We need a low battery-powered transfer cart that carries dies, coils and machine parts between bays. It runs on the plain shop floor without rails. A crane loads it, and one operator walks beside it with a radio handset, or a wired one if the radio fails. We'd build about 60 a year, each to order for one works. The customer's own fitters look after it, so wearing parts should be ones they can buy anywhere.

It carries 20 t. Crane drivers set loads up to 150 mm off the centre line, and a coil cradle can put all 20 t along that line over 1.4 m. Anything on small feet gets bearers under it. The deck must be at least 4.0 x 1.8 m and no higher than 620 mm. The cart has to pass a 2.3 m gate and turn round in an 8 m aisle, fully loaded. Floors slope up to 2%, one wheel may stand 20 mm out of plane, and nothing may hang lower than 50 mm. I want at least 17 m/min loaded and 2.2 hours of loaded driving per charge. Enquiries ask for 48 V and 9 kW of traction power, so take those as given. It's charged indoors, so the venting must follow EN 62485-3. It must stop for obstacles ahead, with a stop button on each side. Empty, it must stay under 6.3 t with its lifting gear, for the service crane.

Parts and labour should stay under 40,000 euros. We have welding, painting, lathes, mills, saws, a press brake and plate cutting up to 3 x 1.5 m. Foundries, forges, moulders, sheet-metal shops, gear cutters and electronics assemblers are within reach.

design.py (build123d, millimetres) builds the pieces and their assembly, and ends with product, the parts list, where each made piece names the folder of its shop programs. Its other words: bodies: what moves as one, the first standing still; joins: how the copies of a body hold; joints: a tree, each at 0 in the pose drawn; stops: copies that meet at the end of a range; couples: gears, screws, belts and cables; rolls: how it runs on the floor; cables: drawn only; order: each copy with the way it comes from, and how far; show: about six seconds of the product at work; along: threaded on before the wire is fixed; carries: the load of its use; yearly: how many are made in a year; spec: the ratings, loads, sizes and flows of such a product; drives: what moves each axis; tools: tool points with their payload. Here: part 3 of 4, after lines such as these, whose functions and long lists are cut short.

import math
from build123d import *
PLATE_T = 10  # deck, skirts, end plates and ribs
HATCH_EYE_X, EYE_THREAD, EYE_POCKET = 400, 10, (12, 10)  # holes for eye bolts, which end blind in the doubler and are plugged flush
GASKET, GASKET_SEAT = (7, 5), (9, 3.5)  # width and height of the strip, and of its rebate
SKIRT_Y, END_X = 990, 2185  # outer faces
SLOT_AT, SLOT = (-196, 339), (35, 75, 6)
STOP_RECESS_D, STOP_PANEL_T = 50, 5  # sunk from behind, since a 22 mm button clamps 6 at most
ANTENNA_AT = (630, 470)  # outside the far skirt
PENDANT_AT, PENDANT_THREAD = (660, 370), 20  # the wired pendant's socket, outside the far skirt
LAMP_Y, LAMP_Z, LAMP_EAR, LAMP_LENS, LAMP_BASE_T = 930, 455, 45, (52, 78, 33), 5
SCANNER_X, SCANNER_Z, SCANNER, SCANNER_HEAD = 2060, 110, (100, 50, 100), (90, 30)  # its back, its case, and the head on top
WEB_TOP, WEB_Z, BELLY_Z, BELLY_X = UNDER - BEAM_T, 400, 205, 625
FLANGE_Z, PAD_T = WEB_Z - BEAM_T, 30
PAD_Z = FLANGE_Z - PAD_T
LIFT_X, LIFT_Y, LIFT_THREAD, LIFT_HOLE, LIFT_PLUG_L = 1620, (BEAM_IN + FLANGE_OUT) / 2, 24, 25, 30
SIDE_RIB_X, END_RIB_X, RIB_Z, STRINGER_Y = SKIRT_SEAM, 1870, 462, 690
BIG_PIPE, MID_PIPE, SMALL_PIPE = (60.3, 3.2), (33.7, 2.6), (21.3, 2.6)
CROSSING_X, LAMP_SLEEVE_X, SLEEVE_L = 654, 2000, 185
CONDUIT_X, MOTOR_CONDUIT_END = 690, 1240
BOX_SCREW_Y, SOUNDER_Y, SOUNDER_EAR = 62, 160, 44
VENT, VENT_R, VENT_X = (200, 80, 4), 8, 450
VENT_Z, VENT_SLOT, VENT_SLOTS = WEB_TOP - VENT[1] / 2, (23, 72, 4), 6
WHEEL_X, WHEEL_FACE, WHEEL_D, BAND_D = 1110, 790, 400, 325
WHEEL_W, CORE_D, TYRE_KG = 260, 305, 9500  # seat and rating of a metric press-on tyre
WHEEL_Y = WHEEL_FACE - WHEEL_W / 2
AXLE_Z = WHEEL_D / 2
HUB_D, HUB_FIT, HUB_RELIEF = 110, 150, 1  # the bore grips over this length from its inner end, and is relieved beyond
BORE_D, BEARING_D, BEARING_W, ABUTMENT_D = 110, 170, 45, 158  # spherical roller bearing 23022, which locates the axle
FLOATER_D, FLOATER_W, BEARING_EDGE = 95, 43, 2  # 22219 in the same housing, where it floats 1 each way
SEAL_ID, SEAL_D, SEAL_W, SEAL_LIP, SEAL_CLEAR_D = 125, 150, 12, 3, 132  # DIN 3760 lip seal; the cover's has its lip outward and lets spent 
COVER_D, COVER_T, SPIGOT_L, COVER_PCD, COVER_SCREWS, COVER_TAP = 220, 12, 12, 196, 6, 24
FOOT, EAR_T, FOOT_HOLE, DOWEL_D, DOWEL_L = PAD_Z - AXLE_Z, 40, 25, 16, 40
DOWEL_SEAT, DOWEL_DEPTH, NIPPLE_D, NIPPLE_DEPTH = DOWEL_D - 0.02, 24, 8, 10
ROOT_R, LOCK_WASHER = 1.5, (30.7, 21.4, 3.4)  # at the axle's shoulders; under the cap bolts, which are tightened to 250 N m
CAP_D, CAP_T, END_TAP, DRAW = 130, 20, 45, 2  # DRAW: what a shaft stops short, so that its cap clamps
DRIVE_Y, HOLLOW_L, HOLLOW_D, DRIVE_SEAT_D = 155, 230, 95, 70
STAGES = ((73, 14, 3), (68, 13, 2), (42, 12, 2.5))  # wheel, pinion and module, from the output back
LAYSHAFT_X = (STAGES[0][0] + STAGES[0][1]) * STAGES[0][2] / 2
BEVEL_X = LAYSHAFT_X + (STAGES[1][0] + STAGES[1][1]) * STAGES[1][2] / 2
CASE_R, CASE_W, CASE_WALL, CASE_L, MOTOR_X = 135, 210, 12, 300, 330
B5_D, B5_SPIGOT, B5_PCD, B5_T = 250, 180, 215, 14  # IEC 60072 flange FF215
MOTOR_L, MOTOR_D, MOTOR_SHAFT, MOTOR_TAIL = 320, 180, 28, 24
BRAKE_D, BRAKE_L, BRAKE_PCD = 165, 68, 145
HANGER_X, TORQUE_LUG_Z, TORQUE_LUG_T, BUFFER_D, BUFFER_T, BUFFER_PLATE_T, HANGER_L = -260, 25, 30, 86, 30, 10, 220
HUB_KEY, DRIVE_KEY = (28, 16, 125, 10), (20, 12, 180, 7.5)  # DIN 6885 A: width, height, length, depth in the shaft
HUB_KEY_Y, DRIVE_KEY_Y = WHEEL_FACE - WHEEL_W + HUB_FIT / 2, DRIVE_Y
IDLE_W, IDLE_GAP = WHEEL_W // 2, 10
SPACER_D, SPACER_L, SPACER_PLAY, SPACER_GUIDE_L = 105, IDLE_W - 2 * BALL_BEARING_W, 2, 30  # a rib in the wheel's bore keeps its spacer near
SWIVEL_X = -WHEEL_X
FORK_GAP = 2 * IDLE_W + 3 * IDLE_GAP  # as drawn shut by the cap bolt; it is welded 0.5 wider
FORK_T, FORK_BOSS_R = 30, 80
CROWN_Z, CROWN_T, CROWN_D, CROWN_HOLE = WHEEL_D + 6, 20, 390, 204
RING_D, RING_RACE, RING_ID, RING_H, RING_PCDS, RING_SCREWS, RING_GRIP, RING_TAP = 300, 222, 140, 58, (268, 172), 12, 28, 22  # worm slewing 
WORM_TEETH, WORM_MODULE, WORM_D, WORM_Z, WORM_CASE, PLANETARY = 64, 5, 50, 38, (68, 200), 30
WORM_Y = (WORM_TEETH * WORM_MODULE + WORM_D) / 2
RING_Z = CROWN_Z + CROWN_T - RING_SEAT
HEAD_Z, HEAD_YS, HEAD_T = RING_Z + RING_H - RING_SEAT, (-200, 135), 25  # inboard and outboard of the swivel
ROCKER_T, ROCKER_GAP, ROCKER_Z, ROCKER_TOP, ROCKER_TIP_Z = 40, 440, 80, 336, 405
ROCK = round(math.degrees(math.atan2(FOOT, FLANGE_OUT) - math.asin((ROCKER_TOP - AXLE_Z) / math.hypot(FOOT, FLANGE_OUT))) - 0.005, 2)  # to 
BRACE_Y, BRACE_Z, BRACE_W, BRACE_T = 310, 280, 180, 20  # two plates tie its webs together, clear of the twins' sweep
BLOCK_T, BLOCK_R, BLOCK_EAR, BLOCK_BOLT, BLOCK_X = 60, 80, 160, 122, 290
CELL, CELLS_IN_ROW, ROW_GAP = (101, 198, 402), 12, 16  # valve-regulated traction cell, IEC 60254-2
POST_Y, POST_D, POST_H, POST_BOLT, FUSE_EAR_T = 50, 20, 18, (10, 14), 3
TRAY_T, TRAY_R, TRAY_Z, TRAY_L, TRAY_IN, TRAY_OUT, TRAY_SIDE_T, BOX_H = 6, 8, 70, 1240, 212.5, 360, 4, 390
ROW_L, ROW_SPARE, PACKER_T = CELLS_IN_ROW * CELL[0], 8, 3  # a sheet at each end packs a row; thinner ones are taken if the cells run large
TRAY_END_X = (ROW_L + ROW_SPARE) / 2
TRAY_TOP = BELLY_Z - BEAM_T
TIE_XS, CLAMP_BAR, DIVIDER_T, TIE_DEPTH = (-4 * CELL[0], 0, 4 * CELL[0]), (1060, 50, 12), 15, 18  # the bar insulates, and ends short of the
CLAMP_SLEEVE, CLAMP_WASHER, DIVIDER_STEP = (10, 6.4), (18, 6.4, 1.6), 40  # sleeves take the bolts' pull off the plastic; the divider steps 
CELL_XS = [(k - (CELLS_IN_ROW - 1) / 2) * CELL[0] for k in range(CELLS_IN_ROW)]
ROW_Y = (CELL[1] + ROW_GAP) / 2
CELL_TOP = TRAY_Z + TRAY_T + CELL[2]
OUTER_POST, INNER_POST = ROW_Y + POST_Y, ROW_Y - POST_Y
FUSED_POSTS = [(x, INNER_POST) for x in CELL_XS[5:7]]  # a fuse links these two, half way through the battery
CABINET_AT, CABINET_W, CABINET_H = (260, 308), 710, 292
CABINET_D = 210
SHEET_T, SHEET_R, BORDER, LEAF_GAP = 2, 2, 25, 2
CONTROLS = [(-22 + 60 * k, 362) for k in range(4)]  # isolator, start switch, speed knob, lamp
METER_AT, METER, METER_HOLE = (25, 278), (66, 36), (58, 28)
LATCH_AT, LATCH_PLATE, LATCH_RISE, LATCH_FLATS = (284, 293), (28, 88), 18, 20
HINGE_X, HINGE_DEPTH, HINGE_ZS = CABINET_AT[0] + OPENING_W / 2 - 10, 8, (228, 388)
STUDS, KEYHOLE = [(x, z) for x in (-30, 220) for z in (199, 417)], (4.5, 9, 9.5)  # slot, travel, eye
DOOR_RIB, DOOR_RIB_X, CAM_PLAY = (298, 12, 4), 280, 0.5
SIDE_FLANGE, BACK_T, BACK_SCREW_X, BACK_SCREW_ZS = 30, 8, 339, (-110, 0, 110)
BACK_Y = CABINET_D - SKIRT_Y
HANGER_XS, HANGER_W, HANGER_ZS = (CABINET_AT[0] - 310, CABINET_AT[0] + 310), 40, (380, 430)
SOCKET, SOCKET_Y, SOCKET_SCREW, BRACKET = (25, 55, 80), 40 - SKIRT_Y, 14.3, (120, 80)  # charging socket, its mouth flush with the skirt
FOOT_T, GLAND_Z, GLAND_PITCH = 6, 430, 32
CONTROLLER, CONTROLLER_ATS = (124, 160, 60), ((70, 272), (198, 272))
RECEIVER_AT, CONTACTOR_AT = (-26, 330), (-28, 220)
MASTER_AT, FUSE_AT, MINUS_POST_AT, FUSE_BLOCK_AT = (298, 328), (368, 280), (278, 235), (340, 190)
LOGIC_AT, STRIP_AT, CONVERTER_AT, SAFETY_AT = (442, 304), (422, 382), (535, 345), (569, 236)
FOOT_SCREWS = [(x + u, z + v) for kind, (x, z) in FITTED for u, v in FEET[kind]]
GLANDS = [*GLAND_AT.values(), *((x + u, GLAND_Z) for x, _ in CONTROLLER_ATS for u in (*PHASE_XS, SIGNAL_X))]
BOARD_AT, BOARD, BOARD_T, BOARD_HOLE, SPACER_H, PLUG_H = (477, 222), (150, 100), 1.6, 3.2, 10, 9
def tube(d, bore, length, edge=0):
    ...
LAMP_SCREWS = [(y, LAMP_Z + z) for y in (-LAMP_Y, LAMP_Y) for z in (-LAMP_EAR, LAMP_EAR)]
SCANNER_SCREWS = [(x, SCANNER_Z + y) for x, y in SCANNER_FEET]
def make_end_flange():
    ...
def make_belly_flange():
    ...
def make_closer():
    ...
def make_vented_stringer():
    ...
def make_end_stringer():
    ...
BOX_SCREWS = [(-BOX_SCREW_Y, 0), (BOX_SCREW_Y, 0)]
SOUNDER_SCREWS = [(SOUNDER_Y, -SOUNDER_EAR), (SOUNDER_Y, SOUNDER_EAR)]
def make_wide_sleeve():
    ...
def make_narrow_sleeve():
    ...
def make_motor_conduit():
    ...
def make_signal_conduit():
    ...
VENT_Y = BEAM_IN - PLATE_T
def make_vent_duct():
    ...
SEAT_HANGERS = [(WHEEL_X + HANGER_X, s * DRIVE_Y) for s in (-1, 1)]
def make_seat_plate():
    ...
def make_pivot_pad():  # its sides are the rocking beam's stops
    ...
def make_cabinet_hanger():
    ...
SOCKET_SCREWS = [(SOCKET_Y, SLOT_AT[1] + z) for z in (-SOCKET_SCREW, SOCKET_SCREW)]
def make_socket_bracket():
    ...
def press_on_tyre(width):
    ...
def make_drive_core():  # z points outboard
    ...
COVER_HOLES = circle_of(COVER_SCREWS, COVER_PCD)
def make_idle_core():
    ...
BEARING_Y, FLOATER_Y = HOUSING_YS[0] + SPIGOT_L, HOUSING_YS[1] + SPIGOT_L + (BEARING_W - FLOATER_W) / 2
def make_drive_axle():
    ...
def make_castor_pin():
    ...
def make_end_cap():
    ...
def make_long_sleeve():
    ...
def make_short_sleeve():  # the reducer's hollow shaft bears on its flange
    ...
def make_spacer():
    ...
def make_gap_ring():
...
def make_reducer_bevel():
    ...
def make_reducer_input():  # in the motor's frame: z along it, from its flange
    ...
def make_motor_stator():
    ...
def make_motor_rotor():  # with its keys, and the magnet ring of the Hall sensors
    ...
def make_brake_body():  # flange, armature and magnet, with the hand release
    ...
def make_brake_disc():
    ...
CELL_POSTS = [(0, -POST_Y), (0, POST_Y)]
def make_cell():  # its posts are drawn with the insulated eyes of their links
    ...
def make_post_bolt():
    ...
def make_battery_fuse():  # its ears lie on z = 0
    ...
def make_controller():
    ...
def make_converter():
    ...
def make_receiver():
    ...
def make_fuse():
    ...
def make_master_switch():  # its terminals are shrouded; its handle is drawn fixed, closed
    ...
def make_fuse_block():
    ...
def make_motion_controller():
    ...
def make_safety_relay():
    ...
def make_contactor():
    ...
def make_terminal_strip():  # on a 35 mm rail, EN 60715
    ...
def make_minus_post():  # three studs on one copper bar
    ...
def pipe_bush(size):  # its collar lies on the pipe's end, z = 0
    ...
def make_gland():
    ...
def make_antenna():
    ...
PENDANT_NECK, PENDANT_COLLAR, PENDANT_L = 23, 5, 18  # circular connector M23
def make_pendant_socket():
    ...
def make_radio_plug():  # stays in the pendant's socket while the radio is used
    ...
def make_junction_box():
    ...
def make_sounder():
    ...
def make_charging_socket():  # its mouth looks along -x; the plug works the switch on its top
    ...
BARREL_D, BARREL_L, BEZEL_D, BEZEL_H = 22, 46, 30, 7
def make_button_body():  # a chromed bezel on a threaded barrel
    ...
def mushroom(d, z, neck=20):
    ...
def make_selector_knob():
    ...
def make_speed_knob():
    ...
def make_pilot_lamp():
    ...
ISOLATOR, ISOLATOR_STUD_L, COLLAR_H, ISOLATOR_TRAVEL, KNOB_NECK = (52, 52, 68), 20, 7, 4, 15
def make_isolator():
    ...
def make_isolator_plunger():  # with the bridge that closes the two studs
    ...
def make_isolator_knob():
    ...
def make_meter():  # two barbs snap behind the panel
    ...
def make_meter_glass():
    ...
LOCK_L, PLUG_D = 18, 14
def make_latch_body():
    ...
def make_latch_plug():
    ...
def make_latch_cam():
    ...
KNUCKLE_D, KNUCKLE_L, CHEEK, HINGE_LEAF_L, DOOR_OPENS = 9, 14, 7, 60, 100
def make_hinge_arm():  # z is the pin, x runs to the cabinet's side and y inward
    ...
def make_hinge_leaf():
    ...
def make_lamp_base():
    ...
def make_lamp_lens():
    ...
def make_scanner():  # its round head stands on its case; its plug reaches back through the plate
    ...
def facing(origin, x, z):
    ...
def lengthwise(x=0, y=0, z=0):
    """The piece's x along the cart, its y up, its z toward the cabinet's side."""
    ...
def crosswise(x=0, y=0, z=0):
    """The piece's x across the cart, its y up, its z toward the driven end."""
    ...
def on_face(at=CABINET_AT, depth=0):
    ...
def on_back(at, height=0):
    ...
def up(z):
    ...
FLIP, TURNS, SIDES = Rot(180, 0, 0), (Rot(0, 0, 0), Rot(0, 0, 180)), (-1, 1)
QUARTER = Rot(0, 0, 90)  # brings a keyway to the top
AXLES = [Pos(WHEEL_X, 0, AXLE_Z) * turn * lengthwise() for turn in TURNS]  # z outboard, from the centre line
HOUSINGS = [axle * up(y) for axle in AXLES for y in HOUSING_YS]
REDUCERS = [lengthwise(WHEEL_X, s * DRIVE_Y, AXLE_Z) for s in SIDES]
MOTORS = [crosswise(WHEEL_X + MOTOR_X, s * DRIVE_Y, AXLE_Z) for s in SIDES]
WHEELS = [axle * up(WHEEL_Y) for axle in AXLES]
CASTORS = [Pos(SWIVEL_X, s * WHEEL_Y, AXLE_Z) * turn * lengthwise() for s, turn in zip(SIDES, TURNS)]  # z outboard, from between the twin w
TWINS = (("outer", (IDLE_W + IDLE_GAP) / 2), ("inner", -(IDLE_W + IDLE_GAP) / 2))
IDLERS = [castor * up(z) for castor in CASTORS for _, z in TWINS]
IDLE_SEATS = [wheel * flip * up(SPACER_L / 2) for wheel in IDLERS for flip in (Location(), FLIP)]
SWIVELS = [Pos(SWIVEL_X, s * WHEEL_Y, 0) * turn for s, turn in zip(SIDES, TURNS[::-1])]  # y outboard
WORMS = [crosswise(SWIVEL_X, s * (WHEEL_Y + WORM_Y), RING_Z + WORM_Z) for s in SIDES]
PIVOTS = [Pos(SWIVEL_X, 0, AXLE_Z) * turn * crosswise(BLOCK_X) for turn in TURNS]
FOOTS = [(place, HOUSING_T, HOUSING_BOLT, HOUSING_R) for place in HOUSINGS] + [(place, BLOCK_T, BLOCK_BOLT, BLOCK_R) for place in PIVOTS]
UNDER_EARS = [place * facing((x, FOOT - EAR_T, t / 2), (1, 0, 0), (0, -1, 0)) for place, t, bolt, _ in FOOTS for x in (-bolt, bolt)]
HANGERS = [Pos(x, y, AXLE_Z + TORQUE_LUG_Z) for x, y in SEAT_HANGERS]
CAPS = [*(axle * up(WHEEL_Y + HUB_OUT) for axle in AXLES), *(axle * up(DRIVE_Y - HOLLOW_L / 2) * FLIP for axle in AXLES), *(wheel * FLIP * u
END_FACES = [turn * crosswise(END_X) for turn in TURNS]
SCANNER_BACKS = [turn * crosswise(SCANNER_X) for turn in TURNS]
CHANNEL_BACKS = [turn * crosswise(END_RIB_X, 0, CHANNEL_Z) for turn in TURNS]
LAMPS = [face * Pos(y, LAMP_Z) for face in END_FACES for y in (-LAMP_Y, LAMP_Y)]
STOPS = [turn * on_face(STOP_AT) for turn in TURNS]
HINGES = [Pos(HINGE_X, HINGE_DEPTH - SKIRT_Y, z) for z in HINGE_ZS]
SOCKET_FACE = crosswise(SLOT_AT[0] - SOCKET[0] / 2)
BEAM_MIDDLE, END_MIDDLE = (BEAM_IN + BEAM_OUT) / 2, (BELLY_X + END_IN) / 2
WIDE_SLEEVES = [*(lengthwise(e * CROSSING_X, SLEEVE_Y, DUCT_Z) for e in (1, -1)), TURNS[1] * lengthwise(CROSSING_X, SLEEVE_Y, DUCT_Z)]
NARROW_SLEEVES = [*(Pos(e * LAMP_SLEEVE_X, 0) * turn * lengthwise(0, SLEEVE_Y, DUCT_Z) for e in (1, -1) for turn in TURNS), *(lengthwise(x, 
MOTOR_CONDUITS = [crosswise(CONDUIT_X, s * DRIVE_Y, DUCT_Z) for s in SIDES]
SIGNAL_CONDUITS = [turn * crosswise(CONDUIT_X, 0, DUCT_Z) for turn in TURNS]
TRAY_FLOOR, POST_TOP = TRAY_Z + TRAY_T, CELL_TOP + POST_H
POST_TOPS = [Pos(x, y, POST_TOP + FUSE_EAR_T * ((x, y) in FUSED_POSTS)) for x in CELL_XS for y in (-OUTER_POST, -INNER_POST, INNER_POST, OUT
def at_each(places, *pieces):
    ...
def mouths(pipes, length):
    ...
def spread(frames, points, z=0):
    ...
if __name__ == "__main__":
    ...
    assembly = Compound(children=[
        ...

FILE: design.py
        lengthwise(0, STRINGER_Y) * make_vented_stringer(),  # Vented stringer-1
        *at_each([TURNS[1] * lengthwise(s * VENT_X, -VENT_Y, VENT_Z) for s in SIDES], make_vent_duct()),  # Vent duct
        *at_each([Pos(0, s * STRINGER_Y) * turn * lengthwise() for turn in TURNS for s in SIDES], make_end_stringer()),  # End stringer
        *at_each([Pos(e * END_MIDDLE, s * BEAM_MIDDLE, FLANGE_Z) for e in (1, -1) for s in SIDES], make_end_flange()),  # End flange
        *at_each([Pos(0, s * BEAM_MIDDLE, TRAY_TOP) for s in SIDES], make_belly_flange()),  # Belly flange
        *at_each([turn * crosswise(BELLY_X, 0, (TRAY_TOP + FLANGE_Z) / 2) for turn in TURNS], make_closer()),  # Closer
        up(PAD_Z) * make_seat_plate(),  # Seat plate-1
        Pos(SWIVEL_X, 0, PAD_Z) * make_pivot_pad(),  # Pivot pad-1
        *at_each(WIDE_SLEEVES, make_wide_sleeve()),  # Wide sleeve
        *at_each(NARROW_SLEEVES, make_narrow_sleeve()),  # Narrow sleeve
        *at_each(MOTOR_CONDUITS, make_motor_conduit()),  # Motor conduit
        *at_each(SIGNAL_CONDUITS, make_signal_conduit()),  # Signal conduit
        *at_each(mouths(WIDE_SLEEVES, SLEEVE_L) + mouths(MOTOR_CONDUITS, MOTOR_CONDUIT_END - CONDUIT_X), pipe_bush(BIG_PIPE)),  # Wide bush
        *at_each(mouths(NARROW_SLEEVES, SLEEVE_L), pipe_bush(MID_PIPE)),  # Narrow bush
        *at_each([conduit * FLIP for conduit in SIGNAL_CONDUITS], pipe_bush(SMALL_PIPE)),  # Signal bush
        *at_each([lengthwise(x, BACK_Y + BACK_T + PLATE_T) for x in HANGER_XS], make_cabinet_hanger()),  # Cabinet hanger
        SOCKET_FACE * make_socket_bracket(),  # Socket bracket-1

        *at_each(WHEELS, press_on_tyre(WHEEL_W)),  # Tyre
        *at_each([wheel * up(-WHEEL_W / 2) for wheel in WHEELS], tube(BAND_D, CORE_D, WHEEL_W)),  # Tyre band
        *at_each([axle * up(WHEEL_Y) * QUARTER for axle in AXLES], make_drive_core()),  # Drive core
        *at_each([axle * QUARTER for axle in AXLES], make_drive_axle()),  # Drive axle
        *at_each([axle * QUARTER * Pos(HUB_D / 2 - HUB_KEY[3], 0, HUB_KEY_Y) for axle in AXLES], parallel_key(*HUB_KEY)),  # Hub key
        *at_each([axle * QUARTER * Pos(DRIVE_SEAT_D / 2 - DRIVE_KEY[3], 0, DRIVE_KEY_Y) for axle in AXLES], parallel_key(*DRIVE_KEY)),  # Reducer key
        *at_each(HOUSINGS, make_bearing_housing()),  # Bearing housing
        *at_each([axle * up(BEARING_Y) for axle in AXLES], roller_outer(BEARING_W)),  # Bearing outer ring
        *at_each([axle * up(BEARING_Y) for axle in AXLES], roller_inner(BORE_D, BEARING_W)),  # Bearing inner ring
        *at_each([axle * up(FLOATER_Y) for axle in AXLES], roller_outer(FLOATER_W)),  # Floating bearing outer ring
        *at_each([axle * up(FLOATER_Y) for axle in AXLES], roller_inner(FLOATER_D, FLOATER_W)),  # Floating bearing inner ring
        *at_each([bore * up(-COVER_T) for bore in HOUSINGS], make_bearing_cover()),  # Bearing cover
        *at_each([*(bore * up(SEAL_LIP + SEAL_W - COVER_T) * FLIP for bore in HOUSINGS), *(bore * up(SEAL_Z + SEAL_W) * FLIP for bore in HOUSINGS)], make_lip_seal()),  # Lip seal
        *at_each([place * FLIP for place in spread(HOUSINGS, COVER_HOLES, -COVER_T)], hex_bolt(10, 30)),  # Cover bolt
        *at_each([axle * up(FLOATER_Y + FLOATER_W) for axle in AXLES], make_long_sleeve()),  # Long sleeve
        *at_each([axle * up(FLOATER_Y) * FLIP for axle in AXLES], make_short_sleeve()),  # Short sleeve
        *at_each(CAPS, make_end_cap()),  # End cap
        *at_each([cap * up(CAP_T) for cap in CAPS], tube(*LOCK_WASHER)),  # Lock washer
        *at_each([cap * up(CAP_T + LOCK_WASHER[2]) for cap in CAPS], hex_bolt(20, 55)),  # Cap bolt
        *at_each([place * facing((0, FOOT - DOWEL_DEPTH, t / 2), (1, 0, 0), (0, 1, 0)) for place, t, _, _ in FOOTS], make_dowel()),  # Dowel
        *at_each([place * facing((r, NIPPLE_DEPTH, t / 2), (0, 1, 0), (1, 0, 0)) for place, t, _, r in FOOTS], make_grease_nipple()),  # Grease nipple
        *at_each(UNDER_EARS, tube(44, 25, WASHER_T[24])),  # Foot washer
        *at_each([ear * up(WASHER_T[24]) for ear in UNDER_EARS], hex_bolt(24, 70)),  # Foot bolt

        *at_each(REDUCERS, make_reducer_case()),  # Reducer case
        *at_each(REDUCERS, make_reducer_output()),  # Reducer output
        *at_each([place * Pos(LAYSHAFT_X, 0) for place in REDUCERS], make_reducer_layshaft()),  # Reducer layshaft
        *at_each([place * Pos(BEVEL_X, 0) for place in REDUCERS], make_reducer_bevel()),  # Reducer bevel shaft
        *at_each(MOTORS, make_reducer_input()),  # Reducer input
        *at_each(MOTORS, make_motor_stator()),  # Motor stator
        *at_each(MOTORS, make_motor_rotor()),  # Motor rotor
        *at_each(spread(MOTORS, B5_HOLES, B5_T), cap_screw(12, 30)),  # Motor screw
        *at_each([motor * up(MOTOR_L) for motor in MOTORS], make_brake_body()),  # Brake body
        *at_each([motor * up(MOTOR_L) for motor in MOTORS], make_brake_disc()),  # Brake disc
        *at_each(spread(MOTORS, BRAKE_HOLES, MOTOR_L + BRAKE_L), cap_screw(8, 80)),  # Brake screw
        *at_each([Pos(x, y, FLANGE_Z - 3) for x, y in SEAT_HANGERS], stud(20, HANGER_L)),  # Hanger rod
        *at_each([Pos(x, y, PAD_Z) * FLIP for x, y in SEAT_HANGERS], nut(20, *HEX[20])),  # Hanger nut

        *at_each([lug * up(z) for z in (TORQUE_LUG_T + BUFFER_T, -BUFFER_T - BUFFER_PLATE_T) for lug in HANGERS], make_buffer_plate()),  # Buffer plate
        *at_each([lug * up(z) for z in (TORQUE_LUG_T, -BUFFER_T) for lug in HANGERS], tube(BUFFER_D - 6, 20.5, BUFFER_T, 2)),  # Rubber buffer
        *at_each([lug * seat for seat in (up(-BUFFER_T - BUFFER_PLATE_T) * FLIP, up(TORQUE_LUG_T + BUFFER_T + BUFFER_PLATE_T)) for lug in HANGERS], nut(20, *HEX[20], 6)),  # Hanger lock nut

        crosswise(SWIVEL_X, 0, AXLE_Z) * make_rocker_shaft(),  # Rocker shaft-1
        *at_each([crosswise(SWIVEL_X + e * (ROCKER_GAP + ROCKER_T) / 2) for e in (1, -1)], make_rocker_web()),  # Rocker web
        *at_each([swivel * up(HEAD_Z) for swivel in SWIVELS], make_rocker_head()),  # Rocker head
        *at_each([Pos(SWIVEL_X, s * BRACE_Y, BRACE_Z) for s in SIDES], make_rocker_brace()),  # Rocker brace
        *at_each(PIVOTS, make_pivot_block()),  # Pivot block
        *at_each([pivot * up(BLOCK_T / 2) for pivot in PIVOTS], make_pivot_outer()),  # Pivot bearing outer ring
        *at_each([pivot * up(BLOCK_T / 2) for pivot in PIVOTS], make_pivot_inner()),  # Pivot bearing inner ring
        *at_each([swivel * up(RING_Z) for swivel in SWIVELS], make_slewing_outer()),  # Slewing outer ring
        *at_each([swivel * up(RING_Z) for swivel in SWIVELS], make_slewing_inner()),  # Slewing inner ring
        *at_each(WORMS, make_steering_worm()),  # Steering worm
        *at_each([worm * up(WORM_CASE[1] / 2) for worm in WORMS], make_steering_motor()),  # Steering motor
        *at_each([place * FLIP for place in spread(SWIVELS, OUTER_RING_HOLES, CROWN_Z)], cap_screw(12, 35)),  # Crown screw
        *at_each([place * FLIP for place in spread(SWIVELS, INNER_RING_HOLES, RING_Z + RING_H - RING_GRIP)], cap_screw(12, 50)),  # Head screw
        *at_each([swivel * up(CROWN_Z) for swivel in SWIVELS], make_fork_crown()),  # Fork crown
        *at_each([castor * up(e * (FORK_GAP + FORK_T) / 2) for castor in CASTORS for e in SIDES], make_fork_leg()),  # Fork leg
        *at_each(IDLERS, make_idle_core()),  # Idle core
        *at_each(IDLERS, press_on_tyre(IDLE_W)),  # Castor tyre
        *at_each([wheel * up(-IDLE_W / 2) for wheel in IDLERS], tube(BAND_D, CORE_D, IDLE_W)),  # Castor tyre band
        *at_each(IDLE_SEATS, make_ball_outer()),  # Ball bearing outer ring
        *at_each(IDLE_SEATS, make_ball_inner()),  # Ball bearing inner ring
        *at_each([castor * up(k * (IDLE_W + IDLE_GAP) - IDLE_GAP / 2) for castor in CASTORS for k in (1, 0, -1)], make_gap_ring()),  # Gap ring
        *at_each([wheel * up(-SPACER_L / 2) for wheel in IDLERS], make_spacer()),  # Spacer
        *at_each([wheel * up(FORK_GAP / 2 + FORK_T) * FLIP for wheel in CASTORS], make_castor_pin()),  # Castor pin

        up(TRAY_Z) * make_battery_tray(),  # Battery tray-1
        *at_each([turn * crosswise(TRAY_END_X, 0, TRAY_FLOOR) for turn in TURNS], make_tray_end()),  # Tray end
        *at_each([turn * lengthwise(0, TRAY_SIDE_T - TRAY_IN, TRAY_FLOOR) for turn in TURNS], make_tray_side()),  # Tray side
        lengthwise(0, 0, TRAY_FLOOR) * make_row_divider(),  # Row divider-1
        *at_each(spread([up(TRAY_TOP - TRAY_T - WASHER_T[12])], TRAY_BOLTS), tube(24, 13, WASHER_T[12])),  # Tray washer
        *at_each([place * FLIP for place in spread([up(TRAY_TOP - TRAY_T - WASHER_T[12])], TRAY_BOLTS)], hex_bolt(12, 30)),  # Tray bolt
        *at_each([Pos(x, s * ROW_Y, TRAY_FLOOR) for s in SIDES for x in CELL_XS], make_cell()),  # Cell
        *at_each([turn * crosswise(ROW_L / 2, s * ROW_Y, TRAY_FLOOR + BOX_H / 2) for turn in TURNS for s in SIDES], make_packer()),  # Packer
        Pos(FUSED_POSTS[0][0] + CELL[0] / 2, INNER_POST, POST_TOP) * make_battery_fuse(),  # Battery fuse-1
        *at_each(POST_TOPS, make_post_bolt()),  # Post bolt
        up(CELL_TOP) * make_clamp_bar(),  # Clamp bar-1
        *at_each(spread([up(CELL_TOP)], TIES), tube(*CLAMP_SLEEVE, CLAMP_BAR[2])),  # Clamp sleeve
        *at_each(spread([up(CELL_TOP)], TIES, CLAMP_BAR[2]), tube(*CLAMP_WASHER)),  # Clamp washer
        *at_each(spread([up(CELL_TOP)], TIES, CLAMP_BAR[2] + CLAMP_WASHER[2]), hex_bolt(6, 25)),  # Clamp bolt

        on_face() * make_cabinet_shell(),  # Cabinet shell-1
        *at_each([on_face() * turn for turn in TURNS], make_cabinet_side()),  # Cabinet side
        *at_each(spread([on_face()], BACK_SCREWS, SHEET_T - CABINET_D), make_clinch_nut()),  # Clinch nut
        on_face(depth=2 * SHEET_T) * make_rebate(),  # Rebate-1
        on_face(depth=SHEET_T) * make_control_panel(),  # Control panel-1
        *at_each([on_face(at, SHEET_T) for at in STUDS], stud(4, 10)),  # Weld stud
        *at_each([on_face(at, 2 * SHEET_T) * FLIP for at in STUDS], nut(4, *HEX[4], 1.8)),  # Stud nut
        on_face(depth=SHEET_T) * make_door(),  # Door-1
        *at_each(HINGES, make_hinge_arm()),  # Hinge arm
        *at_each(HINGES, make_hinge_leaf()),  # Hinge leaf
        *at_each([Pos(DOOR_RIB_X, SHEET_T - SKIRT_Y, z + s * (KNUCKLE_L / 2 + 0.1 + CHEEK + DOOR_RIB[2] / 2)) for s, z in zip(SIDES, HINGE_ZS)], make_door_rib()),  # Door rib
        on_face(LATCH_AT) * make_latch_body(),  # Latch body-1
        on_face(LATCH_AT) * make_latch_plug(),  # Latch plug-1
        on_face(LATCH_AT) * make_latch_cam(),  # Latch cam-1
        on_face(LATCH_AT, LOCK_L + 3.2) * FLIP * cap_screw(5, 10),  # Cam screw-1
        *at_each([on_face(LATCH_AT, SHEET_T) * FLIP * Rot(0, 0, 30), *(on_face(at, SHEET_T) * FLIP for at in CONTROLS[1:]), *(stop * up(-STOP_PANEL_T) * FLIP for stop in STOPS)], nut(BARREL_D, 27, 6)),  # Barrel nut
        on_face(CONTROLS[0]) * make_isolator(),  # Isolator-1
        on_face(CONTROLS[0]) * make_isolator_plunger(),  # Isolator plunger-1
        on_face(CONTROLS[0]) * tube(38, BARREL_D, COLLAR_H, 1),  # Isolator collar-1
        on_face(CONTROLS[0]) * make_isolator_knob(),  # Isolator knob-1
        on_face(CONTROLS[1]) * make_button_body(),  # Start switch-1
        on_face(CONTROLS[1]) * make_selector_knob(),  # Start knob-1
        on_face(CONTROLS[2]) * make_speed_knob(),  # Speed knob-1
        on_face(CONTROLS[3]) * make_pilot_lamp(),  # Pilot lamp-1
        on_face(METER_AT) * make_meter(),  # Meter-1
        on_face(METER_AT) * make_meter_glass(),  # Meter glass-1
        on_back(CABINET_AT, -BACK_T) * make_backplate(),  # Backplate-1
        *at_each([place * FLIP for place in spread([on_back(CABINET_AT)], BACK_SCREWS, -BACK_T)], cap_screw(6, 16)),  # Back screw
        *at_each([on_back(at, -BACK_T - PLATE_T) * FLIP for at in HANGER_BOLTS], tube(16, 8.4, WASHER_T[8])),  # Cabinet washer
        *at_each([on_back(at, -BACK_T - PLATE_T - WASHER_T[8]) * FLIP for at in HANGER_BOLTS], hex_bolt(8, 20)),  # Cabinet bolt
        *at_each([on_back(at) for at in CONTROLLER_ATS], make_controller()),  # Controller
        on_back(CONVERTER_AT) * make_converter(),  # Converter-1
        on_back(RECEIVER_AT) * make_receiver(),  # Receiver-1
        on_back(MASTER_AT) * make_master_switch(),  # Master switch-1
        on_back(FUSE_AT) * make_fuse(),  # Fuse-1
        on_back(FUSE_BLOCK_AT) * make_fuse_block(),  # Fuse block-1
        on_back(LOGIC_AT) * make_motion_controller(),  # Motion controller-1
        on_back(SAFETY_AT) * make_safety_relay(),  # Safety relay-1
        on_back(CONTACTOR_AT) * make_contactor(),  # Contactor-1
        on_back(STRIP_AT) * make_terminal_strip(),  # Terminal strip-1
        on_back(MINUS_POST_AT) * make_minus_post(),  # Minus post-1
        *at_each([on_back(at, FOOT_T) for at in FOOT_SCREWS], cap_screw(5, 12)),  # Unit screw
        *at_each([on_back(at) for at in SPACERS], make_board_spacer()),  # Board spacer
        on_back(BOARD_AT, SPACER_H) * make_relay_board(),  # Relay board-1
        *at_each([on_back(at, SPACER_H + BOARD_T) for at in SPACERS], pan_screw(3, 6)),  # Board screw
        *at_each([on_back(at, -BACK_T) * FLIP for at in GLANDS], make_gland()),  # Gland

        TURNS[1] * on_face(ANTENNA_AT) * make_antenna(),  # Antenna-1
        TURNS[1] * on_face(PENDANT_AT) * make_pendant_socket(),  # Pendant socket-1
        TURNS[1] * on_face(PENDANT_AT, -PENDANT_L) * make_radio_plug(),  # Radio plug-1
        SOCKET_FACE * Pos(SOCKET_Y, SLOT_AT[1]) * make_charging_socket(),  # Charging socket-1
        *at_each(spread([SOCKET_FACE], SOCKET_SCREWS, SOCKET[0]), cap_screw(6, 35)),  # Socket screw
        *at_each(CHANNEL_BACKS, make_junction_box()),  # Junction box
        CHANNEL_BACKS[0] * Pos(SOUNDER_Y, 0) * make_sounder(),  # Sounder-1
        *at_each(spread(CHANNEL_BACKS, BOX_SCREWS, FOOT_T) + spread(CHANNEL_BACKS[:1], SOUNDER_SCREWS, FOOT_T), cap_screw(5, 12)),  # Box screw
        *at_each(LAMPS, make_lamp_base()),  # Lamp base
        *at_each(LAMPS, make_lamp_lens()),  # Lamp lens
        *at_each(spread(END_FACES, LAMP_SCREWS, LAMP_BASE_T), pan_screw(4, 12)),  # Lamp screw
        *at_each([back * Pos(0, SCANNER_Z) for back in SCANNER_BACKS], make_scanner()),  # Scanner
        *at_each(spread(SCANNER_BACKS, SCANNER_SCREWS, FOOT_T), cap_screw(5, 12)),  # Scanner screw
        *at_each(STOPS, make_button_body()),  # Stop button
        *at_each(STOPS, mushroom(40, BEZEL_H)),  # Stop head
    ])


# ================================================================ the product
def names(piece, *numbers):
    return [f"{piece}-{k}" for k in numbers]


def run(piece, last, first=1):
    return names(piece, *range(first, last + 1))


def joined(kind, these, those):
    return [[a, b, kind] for a in these for b in those]


def paired(kind, these, those):
    return [[a, b, kind] for a, b in zip(these, those)]


def put(copies, way=None, travel=0):
    return {"put": [copies] if isinstance(copies, str) else copies, **({"from": list(way), "travel": travel} if way else {})}


def from_below(copies, *moves):
    """It is brought up from under the frame, and then takes these moves backward into its place."""
    return {**put(copies), "path": [*map(list, moves), [0, 0, -500]]}


def group(name, steps, way=None, travel=0):
    return [{"group": name, "steps": steps}, put("@" + name, way, travel)]


def made(material, finish, *pieces, folder=None):
    return {piece: {"folder": folder or piece.lower().replace(" ", "_"), "material": material, "finish": finish} for piece in pieces}


def bought(name, finish, material, grams, threads=()):
    return {"bought": name, "finish": finish, "material": material, "grams": grams, **({"threads": list(threads)} if threads else {})}


def thread(male, d, pitch, start, end):
    return {"male": male, "d": d, "pitch": pitch, "from": list(start), "to": list(end)}


def axial(male, d, pitch, z0, z1, at=(0, 0)):
    return thread(male, d, pitch, (*at, z0), (*at, z1))


S235, S355, DC01, C45, CRMO = "mild steel S235", "structural steel S355", "steel DC01", "steel C45", "alloy steel 42CrMo4"
YELLOW, BLUE, BLACK, GREY, TAN = "#f7c400 paint", "#2f558f paint", "#161616 paint", "#3c4654 paint", "#5a4c30 plastic"
RED, DARK = "#e01418 plastic", "black plastic"
TYRE, CASTOR_TYRE = (f"polyurethane press-on tyre {WHEEL_D} x {width} on a steel band, 92 Shore A, for a seat of {CORE_D}, rated {TYRE_KG * width // WHEEL_W} kg at 20 m/min" for width in (WHEEL_W, IDLE_W))
BALL_BEARING = "sealed ball bearing 6218-2RS C3, 90 x 160 x 30"
BEARING = "spherical roller bearing 23022 CC/C3W33, 110 x 170 x 45"
FLOATER = "spherical roller bearing 22219 E/C3, 95 x 170 x 43"
PIVOT_BEARING = "spherical plain bearing GE 80 ES-2RS, 80 x 120 x 55"
SLEWING_DRIVE = f"enclosed worm slewing reducer {WORM_TEETH}:1 with planetary {PLANETARY}:1 and servo 48 V 750 W 3000 rpm, driver and absolute encoder inside"
REDUCER = "shaft-mounted helical-bevel reducer 95.4:1, 2700 N m, 4300 for starts and stops, hollow shaft 70, oil filled"
MOTOR = "brushless traction motor 48 V 4.5 kW 1500 rpm with Hall sensors, flange FF215"
BRAKE = "spring-applied brake 24 V 50 W, 45 N m, with hand release"
LATCH, HINGE = "quarter-turn cabinet lock with escutcheon", "concealed weld-on cabinet hinge"
LAMP, STOP = "LED strobe warning lamp 24 V 2 W", "emergency stop button 22 mm, two NC contacts, 24 V 3 A"
START, GAUGE = "spring-return selector switch 22 mm, 24 V 3 A", "snap-in battery gauge 48 V 0.5 W"
DISCONNECT = "panel-mount emergency disconnect switch 80 V 250 A with auxiliary contact, M22 neck"
BARREL = [axial(True, BARREL_D, 1, 0, -24)]

PIECES = {
    **made(S235, YELLOW, "Deck centre", "Deck end", "Hatch", "Long cabinet skirt", "Short cabinet skirt", "Long skirt", "Short skirt", "End plate", "Cross channel", "Side rib", "End rib",
           "Side stringer", "Vented stringer", "End stringer", "Vent duct", "Wide sleeve", "Narrow sleeve", "Motor conduit", "Signal conduit", "Cabinet hanger", "Socket bracket", "Scanner plate"),
    **made(S355, YELLOW, "Hatch doubler", "Deck doubler", "Ledge flange", "End ledge", "Top flange", "Bolster", "Notched bolster", "Notch plate", "Lifting rib",
           "Drive web", "Vented drive web", "Castor web", "Vented castor web", "End flange", "Belly flange", "Closer", "Seat plate", "Pivot pad"),
    **made(S355, BLACK, "Bearing housing", "Bearing cover", "End cap", "Rocker shaft", "Rocker web", "Rocker head", "Rocker brace", "Pivot block", "Fork crown", "Fork leg"),
    **made(S235, BLACK, "Battery tray", "Tray end", "Tray side", "Row divider"),
    **made("PP", "grey plastic", "Clamp bar", "Packer"),
    **made(S235, "zinc steel", "Buffer plate", "Backplate"),
    **made("cast steel", BLACK, "Drive core"),
    **made(C45, BLACK, "Idle core"),
    **made(CRMO, "steel", "Drive axle"),
    **made(CRMO, "blackened steel", "Castor pin"),
    **made(C45, "steel", "Long sleeve", "Short sleeve", "Spacer", "Gap ring"),
    **made(DC01, BLUE, "Cabinet shell", "Cabinet side", "Rebate", "Control panel", "Door"),
    **made(S235, BLUE, "Door rib"),
    **made("FR4", "green", "Relay board"),
    **{piece: {"bought": size} for piece, size in {
        "Cover bolt": "ISO4017 M10x30", "Cap bolt": "ISO4017 M20x55", "Dowel": "ISO2338 16x40", "Foot washer": "ISO7089 M24", "Foot bolt": "ISO4017 M24x70",
        "Motor screw": "ISO4762 M12x30", "Brake screw": "ISO4762 M8x80", "Hanger rod": f"ROD M20x{HANGER_L}", "Hanger nut": "ISO4032 M20", "Hanger lock nut": "ISO7040 M20",
        "Crown screw": "ISO4762 M12x35", "Head screw": "ISO4762 M12x50", "Tray washer": "ISO7089 M12", "Tray bolt": "ISO4017 M12x30",
        "Clamp bolt": "ISO4017 M6x25", "Clinch nut": "CLINCH M6", "Stud nut": "ISO10511 M4", "Cam screw": "ISO4762 M5x10", "Back screw": "ISO4762 M6x16",
        "Cabinet washer": "ISO7089 M8", "Cabinet bolt": "ISO4017 M8x20", "Unit screw": "ISO4762 M5x12", "Board screw": "ISO7045 M3x6", "Socket screw": "ISO4762 M6x35", "Box screw": "ISO4762 M5x12",
        "Lamp screw": "ISO7045 M4x12", "Scanner screw": "ISO4762 M5x12"}.items()},
    "Eye plug": {"bought": f"ISO4026 M{EYE_THREAD}x{PLATE_T}", "finish": YELLOW},
    "Lifting plug": {"bought": f"ISO4026 M{LIFT_THREAD}x{LIFT_PLUG_L}", "finish": YELLOW},
    "Hatch seal": bought(f"self-adhesive sealing strip {GASKET[0]} x {GASKET[1]}, soft closed-cell EPDM sponge, its ends glued together", "black rubber", "foam", 16),
    "Hub key": bought("parallel key DIN 6885 A 28 x 16 x 125", "steel", C45, 420),
    "Reducer key": bought("parallel key DIN 6885 A 20 x 12 x 180", "steel", C45, 330),
    "Tyre": bought(TYRE, TAN, "TPU", 13300),
    "Tyre band": bought(TYRE, BLACK, "steel", 20150),
    "Castor tyre": bought(CASTOR_TYRE, TAN, "TPU", 6550),
    "Castor tyre band": bought(CASTOR_TYRE, BLACK, "steel", 10100),
    "Ball bearing outer ring": bought(BALL_BEARING, "steel", "bearing steel 100Cr6", 1000),
    "Ball bearing inner ring": bought(BALL_BEARING, "steel", "bearing steel 100Cr6", 1250),
    "Lock washer": bought("wedge-lock washer pair DIN 25201 M20", "zinc steel", "steel", 10),
    "Bearing outer ring": bought(BEARING, "steel", "bearing steel 100Cr6", 1400),
    "Bearing inner ring": bought(BEARING, "steel", "bearing steel 100Cr6", 2400),
    "Floating bearing outer ring": bought(FLOATER, "steel", "bearing steel 100Cr6", 1350),
    "Floating bearing inner ring": bought(FLOATER, "steel", "bearing steel 100Cr6", 2800),
    "Pivot bearing outer ring": bought(PIVOT_BEARING, "blackened steel", "bearing steel 100Cr6", 1100),
    "Pivot bearing inner ring": bought(PIVOT_BEARING, "blackened steel", "bearing steel 100Cr6", 1200),
    "Lip seal": bought(f"radial shaft seal DIN 3760 A {SEAL_ID} x {SEAL_D} x {SEAL_W}", "black rubber", "rubber NBR", 75),
    "Grease nipple": bought("grease nipple DIN 71412 A M8 x 1", "zinc steel", "steel", 5, [axial(True, NIPPLE_D, 1, 0, -5.5)]),
    "Reducer case": bought(REDUCER, GREY, "cast iron", 72000, [thread(False, 12, 1.75, (MOTOR_X, v, -u), (MOTOR_X - 18, v, -u)) for u, v in B5_HOLES]),
    "Reducer output": bought(REDUCER, "steel", "steel", 19000),
    "Reducer layshaft": bought(REDUCER, "steel", "steel", 5400),
    "Reducer bevel shaft": bought(REDUCER, "steel", "steel", 1800),
    "Reducer input": bought(REDUCER, "steel", "steel", 1500),
    "Motor stator": bought(MOTOR, GREY, "aluminium", 33000, [axial(False, 8, 1.25, MOTOR_L, MOTOR_L - 16, at) for at in BRAKE_HOLES]),
    "Motor rotor": bought(MOTOR, "steel", "steel", 15000),
    "Brake body": bought(BRAKE, BLACK, "steel", 7500),
    "Brake disc": bought(BRAKE, "dark grey paint", "steel", 700),
    "Rubber buffer": bought("rubber torque-arm buffer 80 x 20 x 32, drawn down to 30 by its nut", "black rubber", "rubber NR", 175),
    "Slewing outer ring": bought(SLEWING_DRIVE, "blackened steel", "steel", 12300, [axial(False, 12, 1.75, 0, RING_TAP, at) for at in OUTER_RING_HOLES]),
    "Slewing inner ring": bought(SLEWING_DRIVE, BLACK, "steel", 18500),
    "Steering worm": bought(SLEWING_DRIVE, "steel", "steel", 2400),
    "Steering motor": bought(SLEWING_DRIVE, GREY, "aluminium", 6500),
    "Cell": bought("valve-regulated lead-acid traction cell 2 V 400 Ah", "#c9c9bd plastic", "PP", 25000, [axial(False, POST_BOLT[0], 1.5, CELL[2] + POST_H, CELL[2], at) for at in CELL_POSTS]),
    "Clamp sleeve": bought("spacer sleeve 10 x 6.4 x 12", "stainless steel", "stainless steel 316", 4),
    "Clamp washer": bought("large washer ISO 7093 for M6", "stainless steel", "stainless steel 316", 3),
    "Post bolt": bought("insulated battery post bolt M10", DARK, "steel", 18, [axial(True, POST_BOLT[0], 1.5, 0, -POST_BOLT[1])]),
    "Battery fuse": bought("bolt-on traction fuse 80 V 400 A, breaks 20 kA, with insulated ears", "#f2efe6 plastic", "PBT-GF30", 130),
    "Weld stud": bought("weld stud ISO 13918 PT M4 x 10", "steel", "mild steel S235", 1, [axial(True, 4, 0.7, -1, -10)]),
    "Hinge arm": bought(HINGE, BLUE, "mild steel S235", 35),
    "Hinge leaf": bought(HINGE, BLUE, "mild steel S235", 90),
    "Latch body": bought(LATCH, "chrome", "zinc", 95, [axial(True, BARREL_D, 1, 0, -LOCK_L)]),
    "Latch plug": bought(LATCH, "chrome", "zinc", 22, [axial(False, 5, 0.8, -LOCK_L - 3, -LOCK_L + 9)]),
    "Latch cam": bought("cranked cam for quarter-turn locks, 36 mm", "zinc steel", "steel", 20),
    "Barrel nut": bought("panel nut M22 x 1", "zinc steel", "steel", 12, [axial(False, BARREL_D, 1, 0, 6)]),
    "Isolator": bought(DISCONNECT, DARK, "PA6-GF30", 430, [axial(True, BARREL_D, 1, -SHEET_T, COLLAR_H)]),
    "Isolator plunger": bought(DISCONNECT, "steel", "steel", 50, [axial(True, 8, 1.25, COLLAR_H, COLLAR_H + 8)]),
    "Isolator collar": bought("chromed knurled ring nut M22 x 1", "chrome", "brass", 45, [axial(False, BARREL_D, 1, 0, COLLAR_H)]),
    "Isolator knob": bought("mushroom knob 40, M8", RED, "bakelite", 25, [axial(False, 8, 1.25, COLLAR_H, COLLAR_H + 10)]),
    "Start switch": bought(START, "chrome", "zinc", 60, BARREL),
    "Start knob": bought(START, DARK, "PA6", 5),
    "Speed knob": bought("panel potentiometer 22 mm, 5 kohm 1 W, with knob", DARK, "PA6", 45, BARREL),
    "Pilot lamp": bought("LED pilot lamp 22 mm, 24 V 0.5 W", "#6f93c9 plastic", "PC", 20, BARREL),
    "Meter": bought(GAUGE, DARK, "ABS", 40),
    "Meter glass": bought(GAUGE, "#9aa39c plastic", "PC", 2),
    "Controller": bought("brushless motor controller 48 V, 110 A continuous, 250 A peak, with enable input and low-side brake driver", "#2b2f36 paint", "aluminium", 2100),
    "Converter": bought("DC-DC converter 48 V to 24 V 240 W, common minus", "aluminium", "aluminium", 310),
    "Receiver": bought("proportional radio remote control receiver 24 V 3 W, CAN, with two-channel stop relay", "#e08a12 plastic", "ABS", 320),
    "Fuse": bought("fuse ANL 80 V 250 A in its holder", DARK, "PBT-GF30", 190),
    "Master switch": bought("two-pole battery master switch 48 V 250 A, lockable, with shrouded terminals", RED, "PBT-GF30", 450),
    "Fuse block": bought("covered four-way fuse block 80 V, with fuses of 63, 30, 30 and 10 A", DARK, "PBT-GF30", 260),
    "Motion controller": bought("programmable vehicle controller 24 V 3 W, two CAN buses, two analogue outputs", "#2b2f36 plastic", "PA6", 240),
    "Safety relay": bought("two-channel safety relay 24 V 2 W, three guided contacts of 6 A, monitored reset", "#f2c500 plastic", "PA6", 190),
    "Contactor": bought("DC contactor 80 V 250 A, 500 A for a minute, coil 24 V 12 W, with mirror contact and precharge resistor", DARK, "PBT-GF30", 700),
    "Terminal strip": bought("single-tier push-in terminal blocks on 35 mm rail: twenty of 1.5 mm2 17 A, and four of 6 mm2 41 A", "grey plastic", "PA6", 190),
    "Minus post": bought("insulated power post with three M10 studs on one copper bar, 300 A", DARK, "PBT-GF30", 240),
    "Board spacer": bought("hexagon spacer M3 x 10, male-female", "brass", "brass", 2, [axial(True, 3, 0.5, 0, -BACK_T), axial(False, 3, 0.5, SPACER_H, SPACER_H - 7)]),
    **{f"{piece} bush": bought(f"push-in rubber grommet for pipe {size[0]}", "black rubber", "rubber EPDM", grams) for piece, size, grams in (("Wide", BIG_PIPE, 6), ("Narrow", MID_PIPE, 3), ("Signal", SMALL_PIPE, 2))},
    "Gland": bought("cable gland M20 x 1.5, for 6 to 13 mm", "grey plastic", "PA6", 11, [axial(True, 20, 1.5, 0, -9)]),
    "Antenna": bought("low dome antenna 433 MHz, M12 stud", DARK, "ABS", 110, [axial(True, 12, 1.75, 0, -PLATE_T)]),
    "Charging socket": bought("battery connector 48 V 175 A, finger-proof, with a plug-worked switch of two positive-break NC contacts", "#27417a plastic", "PC", 190),
    "Pendant socket": bought("panel socket M23, 16 poles, 24 V 8 A, IP67, with M20 x 1.5 stem", "chrome", "brass", 45,
                             [axial(True, PENDANT_THREAD, 1.5, 0, -PLATE_T), axial(True, PENDANT_NECK, 1, PENDANT_L, PENDANT_COLLAR)]),
    "Radio plug": bought("bridging plug M23, 16 poles, IP67", DARK, "PA6", 20, [axial(False, PENDANT_NECK, 1, -10, 0)]),
    "Junction box": bought("junction box 110 x 80 x 50, IP65, with terminals, glands and two guided relays 24 V 0.5 W", "grey plastic", "PC", 310),
    "Sounder": bought("sounder 24 V 5 W 105 dB", DARK, "ABS", 190),
    "Lamp base": bought(LAMP, "#f2efe6 plastic", "ABS", 45),
    "Lamp lens": bought(LAMP, RED, "PC", 35),
    "Scanner": bought("compact safety laser scanner 24 V 5 W, 270 degrees, stop field up to 3 m, two outputs on while the field is clear, with relay monitoring and foot", "#f2c500 plastic", "PBT-GF30", 800),
    "Stop button": bought(STOP, "chrome", "zinc", 60, BARREL),
    "Stop head": bought(STOP, RED, "PA6", 15),
}

HANDS = ((1, "right", -1), (2, "left", 1))  # number of the copies, name, side
GEAR_SHAFTS = ("layshaft", "bevel shaft", "rotor")
BODIES = {"frame": ["Deck centre-1"]}
for k, hand, _ in HANDS:
    BODIES |= {
        f"{hand} wheel": [*(f"{piece}-{k}" for piece in ("Tyre", "Tyre band", "Drive core", "Drive axle", "Hub key", "Reducer key", "Long sleeve", "Short sleeve", "Reducer output")),
                          f"Bearing inner ring-{k}", f"Floating bearing inner ring-{k}", *(copy for piece in ("End cap", "Lock washer", "Cap bolt") for copy in names(piece, k, k + 2))],
        f"{hand} layshaft": [f"Reducer layshaft-{k}"],
        f"{hand} bevel shaft": [f"Reducer bevel shaft-{k}"],
        f"{hand} rotor": [f"Motor rotor-{k}", f"Reducer input-{k}", f"Brake disc-{k}"],
        f"{hand} worm": [f"Steering worm-{k}"],
        f"{hand} fork": [*(f"{piece}-{k}" for piece in ("Fork crown", "Slewing outer ring", "Castor pin")), *run("Fork leg", 2 * k, 2 * k - 1), *run("Crown screw", RING_SCREWS * k, RING_SCREWS * (k - 1) + 1),
                         *run("Ball bearing inner ring", 4 * k, 4 * k - 3), *run("Spacer", 2 * k, 2 * k - 1), *run("Gap ring", 3 * k, 3 * k - 2), f"End cap-{k + 4}", f"Lock washer-{k + 4}", f"Cap bolt-{k + 4}"],
        **{f"{hand} {twin} idler": [f"Castor tyre-{n}", f"Castor tyre band-{n}", f"Idle core-{n}", *run("Ball bearing outer ring", 2 * n, 2 * n - 1)] for n, (twin, _) in enumerate(TWINS, 2 * k - 1)},
    }
BODIES |= {
    "rocker": ["Rocker shaft-1", *run("Head screw", 2 * RING_SCREWS),
               *(copy for piece in ("Rocker web", "Rocker head", "Rocker brace", "Pivot bearing inner ring", "Slewing inner ring", "Steering motor") for copy in run(piece, 2))],
    "door": ["Door-1", *run("Door rib", 2), *run("Hinge leaf", 2), "Latch body-1", "Barrel nut-1"],
    "latch": ["Latch plug-1", "Latch cam-1", "Cam screw-1"],
    "isolator": ["Isolator plunger-1", "Isolator knob-1"],
}

# Welds are MIG fillets. The splices of deck, top flanges and webs are bevelled and welded through; the skirts' seams, which bear little, are welded square from both sides.
# The ledges' seams are ground flush under the hatch's seal. The rebate is spot welded. Cut edges are ground blunt before painting.
# The screws of housings, covers, gearmotors, slewing drives and tray are set with thread locker, which is listed as no join
DECKS, SKIRTS = ("Deck end-1", "Deck end-2"), ("Short cabinet skirt-1", "Long skirt-1", "Long cabinet skirt-1", "Short skirt-1")
CROSS_PLATES = ([*run("Bolster", 4, 2), "Lifting rib-1"], ["Notched bolster-1", "Bolster-1", "Lifting rib-2"])
WEBS = [run(piece, 2) for piece in ("Drive web", "Vented drive web", "Castor web", "Vented castor web")]
STRINGERS, LEDGES = ("Side stringer-1", "Vented stringer-1"), [*run("Ledge flange", 2), *run("End ledge", 2)]
JOINS = [*joined("weld", ["Deck centre-1"], [*DECKS, *LEDGES, *run("Side rib", 4), *STRINGERS, *run("Cabinet hanger", 2), *SKIRTS]),
         *paired("weld", SKIRTS[:2], SKIRTS[2:]), *paired("weld", WEBS[0] + WEBS[1], WEBS[2] + WEBS[3]), ["Socket bracket-1", SKIRTS[2], "weld"]]

for end, plates in enumerate(CROSS_PLATES):
    end_plate, lug, seam_bolster = f"End plate-{end + 1}", f"Lifting rib-{end + 1}", plates[0]
    JOINS += joined("weld", [DECKS[end]], [*plates, end_plate, f"Cross channel-{end + 1}"])
    JOINS += joined("weld", [f"Signal conduit-{end + 1}"], [plates[0], lug, f"Cross channel-{end + 1}"])
    JOINS += joined("weld", [f"Wide sleeve-{end + 1}"], WEBS[2 * end])
    JOINS += joined("weld", [f"Vent duct-{end + 1}"], [*WEBS[2 * end + 1], "Ledge flange-2", STRINGERS[1], SKIRTS[2 * end + 1]])
    JOINS += joined("weld", [f"End ledge-{end + 1}"], [seam_bolster, *run("Top flange", 2 * end + 2, 2 * end + 1), *run("Ledge flange", 2)])
    for side in (0, 1):
        k = 2 * end + side + 1
        webs, skirt_half, belly = WEBS[k - 1], SKIRTS[k - 1], f"Belly flange-{side + 1}"
        JOINS += joined("weld", webs, [*plates, end_plate, f"Top flange-{k}", f"End flange-{k}", f"Ledge flange-{side + 1}", belly, f"Closer-{end + 1}", f"Narrow sleeve-{k}"])
        JOINS += joined("weld", [skirt_half], [DECKS[end], *plates, end_plate, f"End rib-{k}", f"Side rib-{k}"])
        JOINS += joined("weld", [DECKS[end]], [f"Top flange-{k}", f"End rib-{k}", f"End stringer-{k}"])
        JOINS += joined("weld", [f"End stringer-{k}"], [lug, f"End rib-{k}", end_plate])
        JOINS += joined("weld", [STRINGERS[side]], [f"Side rib-{k}", seam_bolster])
        JOINS += joined("weld", [f"Closer-{end + 1}"], [belly, f"End flange-{k}"])
        JOINS += joined("weld", [f"End flange-{k}"], [end_plate, f"Scanner plate-{end + 1}", "Pivot pad-1" if end else "Seat plate-1"])
        JOINS += joined("weld", [webs[1]], [f"Side rib-{k}", f"End rib-{k}"])
        JOINS += joined("weld", [webs[0]], names("Cross channel", *((2, 3) if end else (1,))))
        JOINS += [[f"Top flange-{k}", f"Ledge flange-{side + 1}", "weld"]]
for k, skirt_half in enumerate(SKIRTS[2:], 1):
    JOINS += joined("weld", [f"Deck doubler-{k}"], [DECKS[1], *CROSS_PLATES[1][:2], f"Top flange-{k + 2}", skirt_half])
    JOINS += joined("weld", [f"Notch plate-{k}"], ["Notched bolster-1", "Deck centre-1", skirt_half])
JOINS += [*joined("weld", run("Narrow sleeve", 6, 5), WEBS[0]), *joined("weld", ["Wide sleeve-3"], WEBS[3]), *joined("weld", run("Motor conduit", 2), names("Bolster", 2, 4)),
          *joined("weld", ["Seat plate-1"], names("Bolster", 3, 4)), *joined("weld", ["Pivot pad-1"], CROSS_PLATES[1][:2]), ["Cross channel-3", DECKS[1], "weld"],
          *paired("press", run("Wide bush", 10), sorted(2 * run("Wide sleeve", 3)) + sorted(2 * run("Motor conduit", 2))),
          *paired("press", run("Narrow bush", 12), sorted(2 * run("Narrow sleeve", 6))), *paired("press", run("Signal bush", 2), run("Signal conduit", 2)),
          ["Hatch doubler-1", "Hatch-1", "weld"], ["Hatch seal-1", "Hatch-1", "glue"], *joined("rests", ["Hatch-1"], LEDGES),
          *joined("weld", run("Rocker web", 2), ["Rocker shaft-1", *run("Rocker head", 2), *run("Rocker brace", 2)]), *paired("weld", run("Fork leg", 4), names("Fork crown", 1, 1, 2, 2)),
          *paired("press", run("Tyre band", 2) + run("Castor tyre band", 4), run("Drive core", 2) + run("Idle core", 4)),
          *paired("press", run("Drive core", 2) + run("Bearing inner ring", 2) + run("Floating bearing inner ring", 2), 3 * run("Drive axle", 2)),
          *paired("press", run("Ball bearing outer ring", 8), sorted(2 * run("Idle core", 4))), *joined("press", run("Pivot bearing inner ring", 2), ["Rocker shaft-1"]),
          *paired("press", run("Lip seal", 8), run("Bearing cover", 4) + run("Bearing housing", 4)), *paired("press", run("Dowel", 6), run("Bearing housing", 4) + run("Pivot block", 2)),
          *joined("weld", run("Tray end", 2), ["Battery tray-1", "Row divider-1", *run("Tray side", 2)]), *joined("weld", ["Row divider-1", *run("Tray side", 2)], ["Battery tray-1"]),
          *joined("rests", run("Packer", 4), ["Battery tray-1"]),
          *joined("weld", ["Cabinet shell-1"], [*run("Cabinet side", 2), "Rebate-1", *run("Hinge arm", 2)]), *joined("weld", ["Door-1"], run("Hinge leaf", 2) + run("Door rib", 2)),
          *paired("weld", run("Door rib", 2), run("Hinge leaf", 2)),
          *joined("weld", ["Control panel-1"], run("Weld stud", 4)), *paired("press", run("Clinch nut", 6), names("Cabinet side", 1, 1, 1, 2, 2, 2)), ["Meter-1", "Control panel-1", "snap"]]

X, Y, Z = (1, 0, 0), (0, 1, 0), (0, 0, 1)
REAR, NEAR, BELOW = (-1, 0, 0), (0, -1, 0), (0, 0, -1)


def hinge(name, on, at, axis, **more):
    return {"name": name, "type": "hinge", "on": on, "moves": name, "at": list(at), "axis": list(axis), **more}


JOINTS = [hinge("rocker", "frame", (SWIVEL_X, 0, AXLE_Z), X, range=[-ROCK, ROCK], holds_by="load"),  # an uneven floor is what moves it, not the payload
          hinge("door", "frame", (HINGE_X, HINGE_DEPTH - SKIRT_Y, CABINET_AT[1]), Z, range=[0, DOOR_OPENS], after={"latch": 90}, holds_by="hand"),
          hinge("latch", "door", (LATCH_AT[0], -SKIRT_Y, LATCH_AT[1]), NEAR, range=[0, 90], holds_by=["Latch plug-1", "Latch body-1"]),
          {"name": "isolator", "type": "slide", "on": "frame", "moves": "isolator", "at": [CONTROLS[0][0], -SKIRT_Y, CONTROLS[0][1]], "axis": list(Y),
           "range": [0, ISOLATOR_TRAVEL], "holds_by": ["Isolator plunger-1", "Isolator-1"]}]
COUPLES, DRIVES = [], []
RATIOS = [wheel / pinion for wheel, pinion, _ in STAGES]
MOTOR_RPM, MOTOR_NM, MOTOR_PEAK_NM, EFFICIENCY = 1500, 28.6, 51, 0.85
SERVO_RPM, SERVO_NM, SERVO_PEAK_NM, STEERING_EFFICIENCY, STEERING_RATIO, LOCK = 3000, 2.4, 4.8, 0.37, PLANETARY * WORM_TEETH, 90
SPIN = round(math.degrees(math.atan2(WHEEL_X - SWIVEL_X, WHEEL_Y)))  # the forks' angle for a turn on the spot
for k, hand, s in HANDS:
    JOINTS += [hinge(f"{hand} wheel", "frame", (WHEEL_X, s * WHEEL_Y, AXLE_Z), Y),
               hinge(f"{hand} layshaft", "frame", (WHEEL_X + LAYSHAFT_X, s * DRIVE_Y, AXLE_Z), Y),
               hinge(f"{hand} bevel shaft", "frame", (WHEEL_X + BEVEL_X, s * DRIVE_Y, AXLE_Z), Y),
               hinge(f"{hand} rotor", "frame", (WHEEL_X + MOTOR_X, s * DRIVE_Y, AXLE_Z), X),
               hinge(f"{hand} fork", "rocker", (SWIVEL_X, s * WHEEL_Y, RING_Z + RING_H / 2), Z, range=[-LOCK, LOCK]),
               hinge(f"{hand} worm", "rocker", (SWIVEL_X, s * (WHEEL_Y + WORM_Y), RING_Z + WORM_Z), X),
               *(hinge(f"{hand} {twin} idler", f"{hand} fork", (SWIVEL_X, s * (WHEEL_Y + z), AXLE_Z), Y) for twin, z in TWINS)]
    train = list(zip(("wheel", *GEAR_SHAFTS), ("Reducer output", "Reducer layshaft", "Reducer bevel shaft", "Reducer input")))
    COUPLES += [{"follows": f"{hand} {fast}", "drive": f"{hand} {slow}", "ratio": -ratio, "between": [f"{pinion}-{k}", f"{wheel}-{k}"], "unit": True}
                for (slow, wheel), (fast, pinion), ratio in zip(train, train[1:], RATIOS)]
    DRIVES += [{"joint": f"{hand} wheel", "by": [f"Motor stator-{k}", f"Motor rotor-{k}"], "rated": round(MOTOR_NM * math.prod(RATIOS) * EFFICIENCY, -2),
                "peak": round(MOTOR_PEAK_NM * math.prod(RATIOS) * EFFICIENCY, -2), "speed": round(6 * MOTOR_RPM / math.prod(RATIOS)), "brake": True}]
    COUPLES += [{"follows": f"{hand} worm", "drive": f"{hand} fork", "ratio": s * WORM_TEETH, "between": [f"Steering worm-{k}", f"Slewing outer ring-{k}"], "unit": True}]
    DRIVES += [{"joint": f"{hand} fork", "by": [f"Steering motor-{k}", f"Steering worm-{k}"], "rated": round(SERVO_NM * STEERING_RATIO * STEERING_EFFICIENCY, -2),
                "peak": round(SERVO_PEAK_NM * STEERING_RATIO * STEERING_EFFICIENCY, -2), "speed": round(6 * SERVO_RPM / STEERING_RATIO)}]


# ---------------------------------------------------------------- order of assembly
def back(way):
    return tuple(-c for c in way)


def rings(bearing, k):
    return [f"{bearing} outer ring-{k}", f"{bearing} inner ring-{k}"]


def cover_steps(k, way, travel):
    """Cover k with its seal, and the cover's bolts, all from that way."""
    return [*group(f"cover {k}", [put(f"Bearing cover-{k}"), put(f"Lip seal-{k}", back(way), 40)], way, travel), put(run("Cover bolt", COVER_SCREWS * k, COVER_SCREWS * (k - 1) + 1), way, 40)]


def cap_steps(k, way, travel):
    return [put(f"End cap-{k}", way, travel), put(f"Lock washer-{k}", way, travel), put(f"Cap bolt-{k}", way, travel + 40)]


def foot_steps(k, flank):
    return [put(f"Dowel-{k}", Z, 40), put(f"Grease nipple-{k}", flank, 15)]


def drive_steps(k, hand, s):
    out, inward = (0, s, 0), (0, -s, 0)
    housing = lambda n, way, travel: group(f"housing {n}", [put(f"Bearing housing-{n}"), put(f"Lip seal-{n + 4}", inward, 90), *foot_steps(n, (-s, 0, 0))], way, travel)
    return group(f"{hand} drive", [  # the outer bearing, bare, and the wheel's hub go on warm; the floating bearing is pressed on cold, by its inner ring
        put(f"Drive axle-{k}"), put(rings("Bearing", k), inward, 540), *housing(2 * k - 1, out, 260), put(f"Long sleeve-{k}", inward, 500), *cover_steps(2 * k - 1, inward, 500),
        *housing(2 * k, inward, 360), put(rings("Floating bearing", k), inward, 340), put(f"Short sleeve-{k}", inward, 300), *cover_steps(2 * k, inward, 300),
        put([f"Hub key-{k}", f"Reducer key-{k}"], Z, 30),
        *group(f"{hand} wheel", [put(f"Drive core-{k}"), put([f"Tyre-{k}", f"Tyre band-{k}"], out, WHEEL_W + 20)], out, 190), *cap_steps(k, out, 100),
        *group(f"{hand} gearmotor", [
            put([f"Reducer {part}-{k}" for part in ("case", "output", "layshaft", "bevel shaft", "input")]),
            put([f"Motor stator-{k}", f"Motor rotor-{k}"], X, 80), put(run("Motor screw", 4 * k, 4 * k - 3), X, 40),
            put([f"Brake body-{k}", f"Brake disc-{k}"], X, 50), put(run("Brake screw", 3 * k, 3 * k - 2), X, 90)], inward, 250),
        *cap_steps(k + 2, inward, 20)], BELOW, 450)
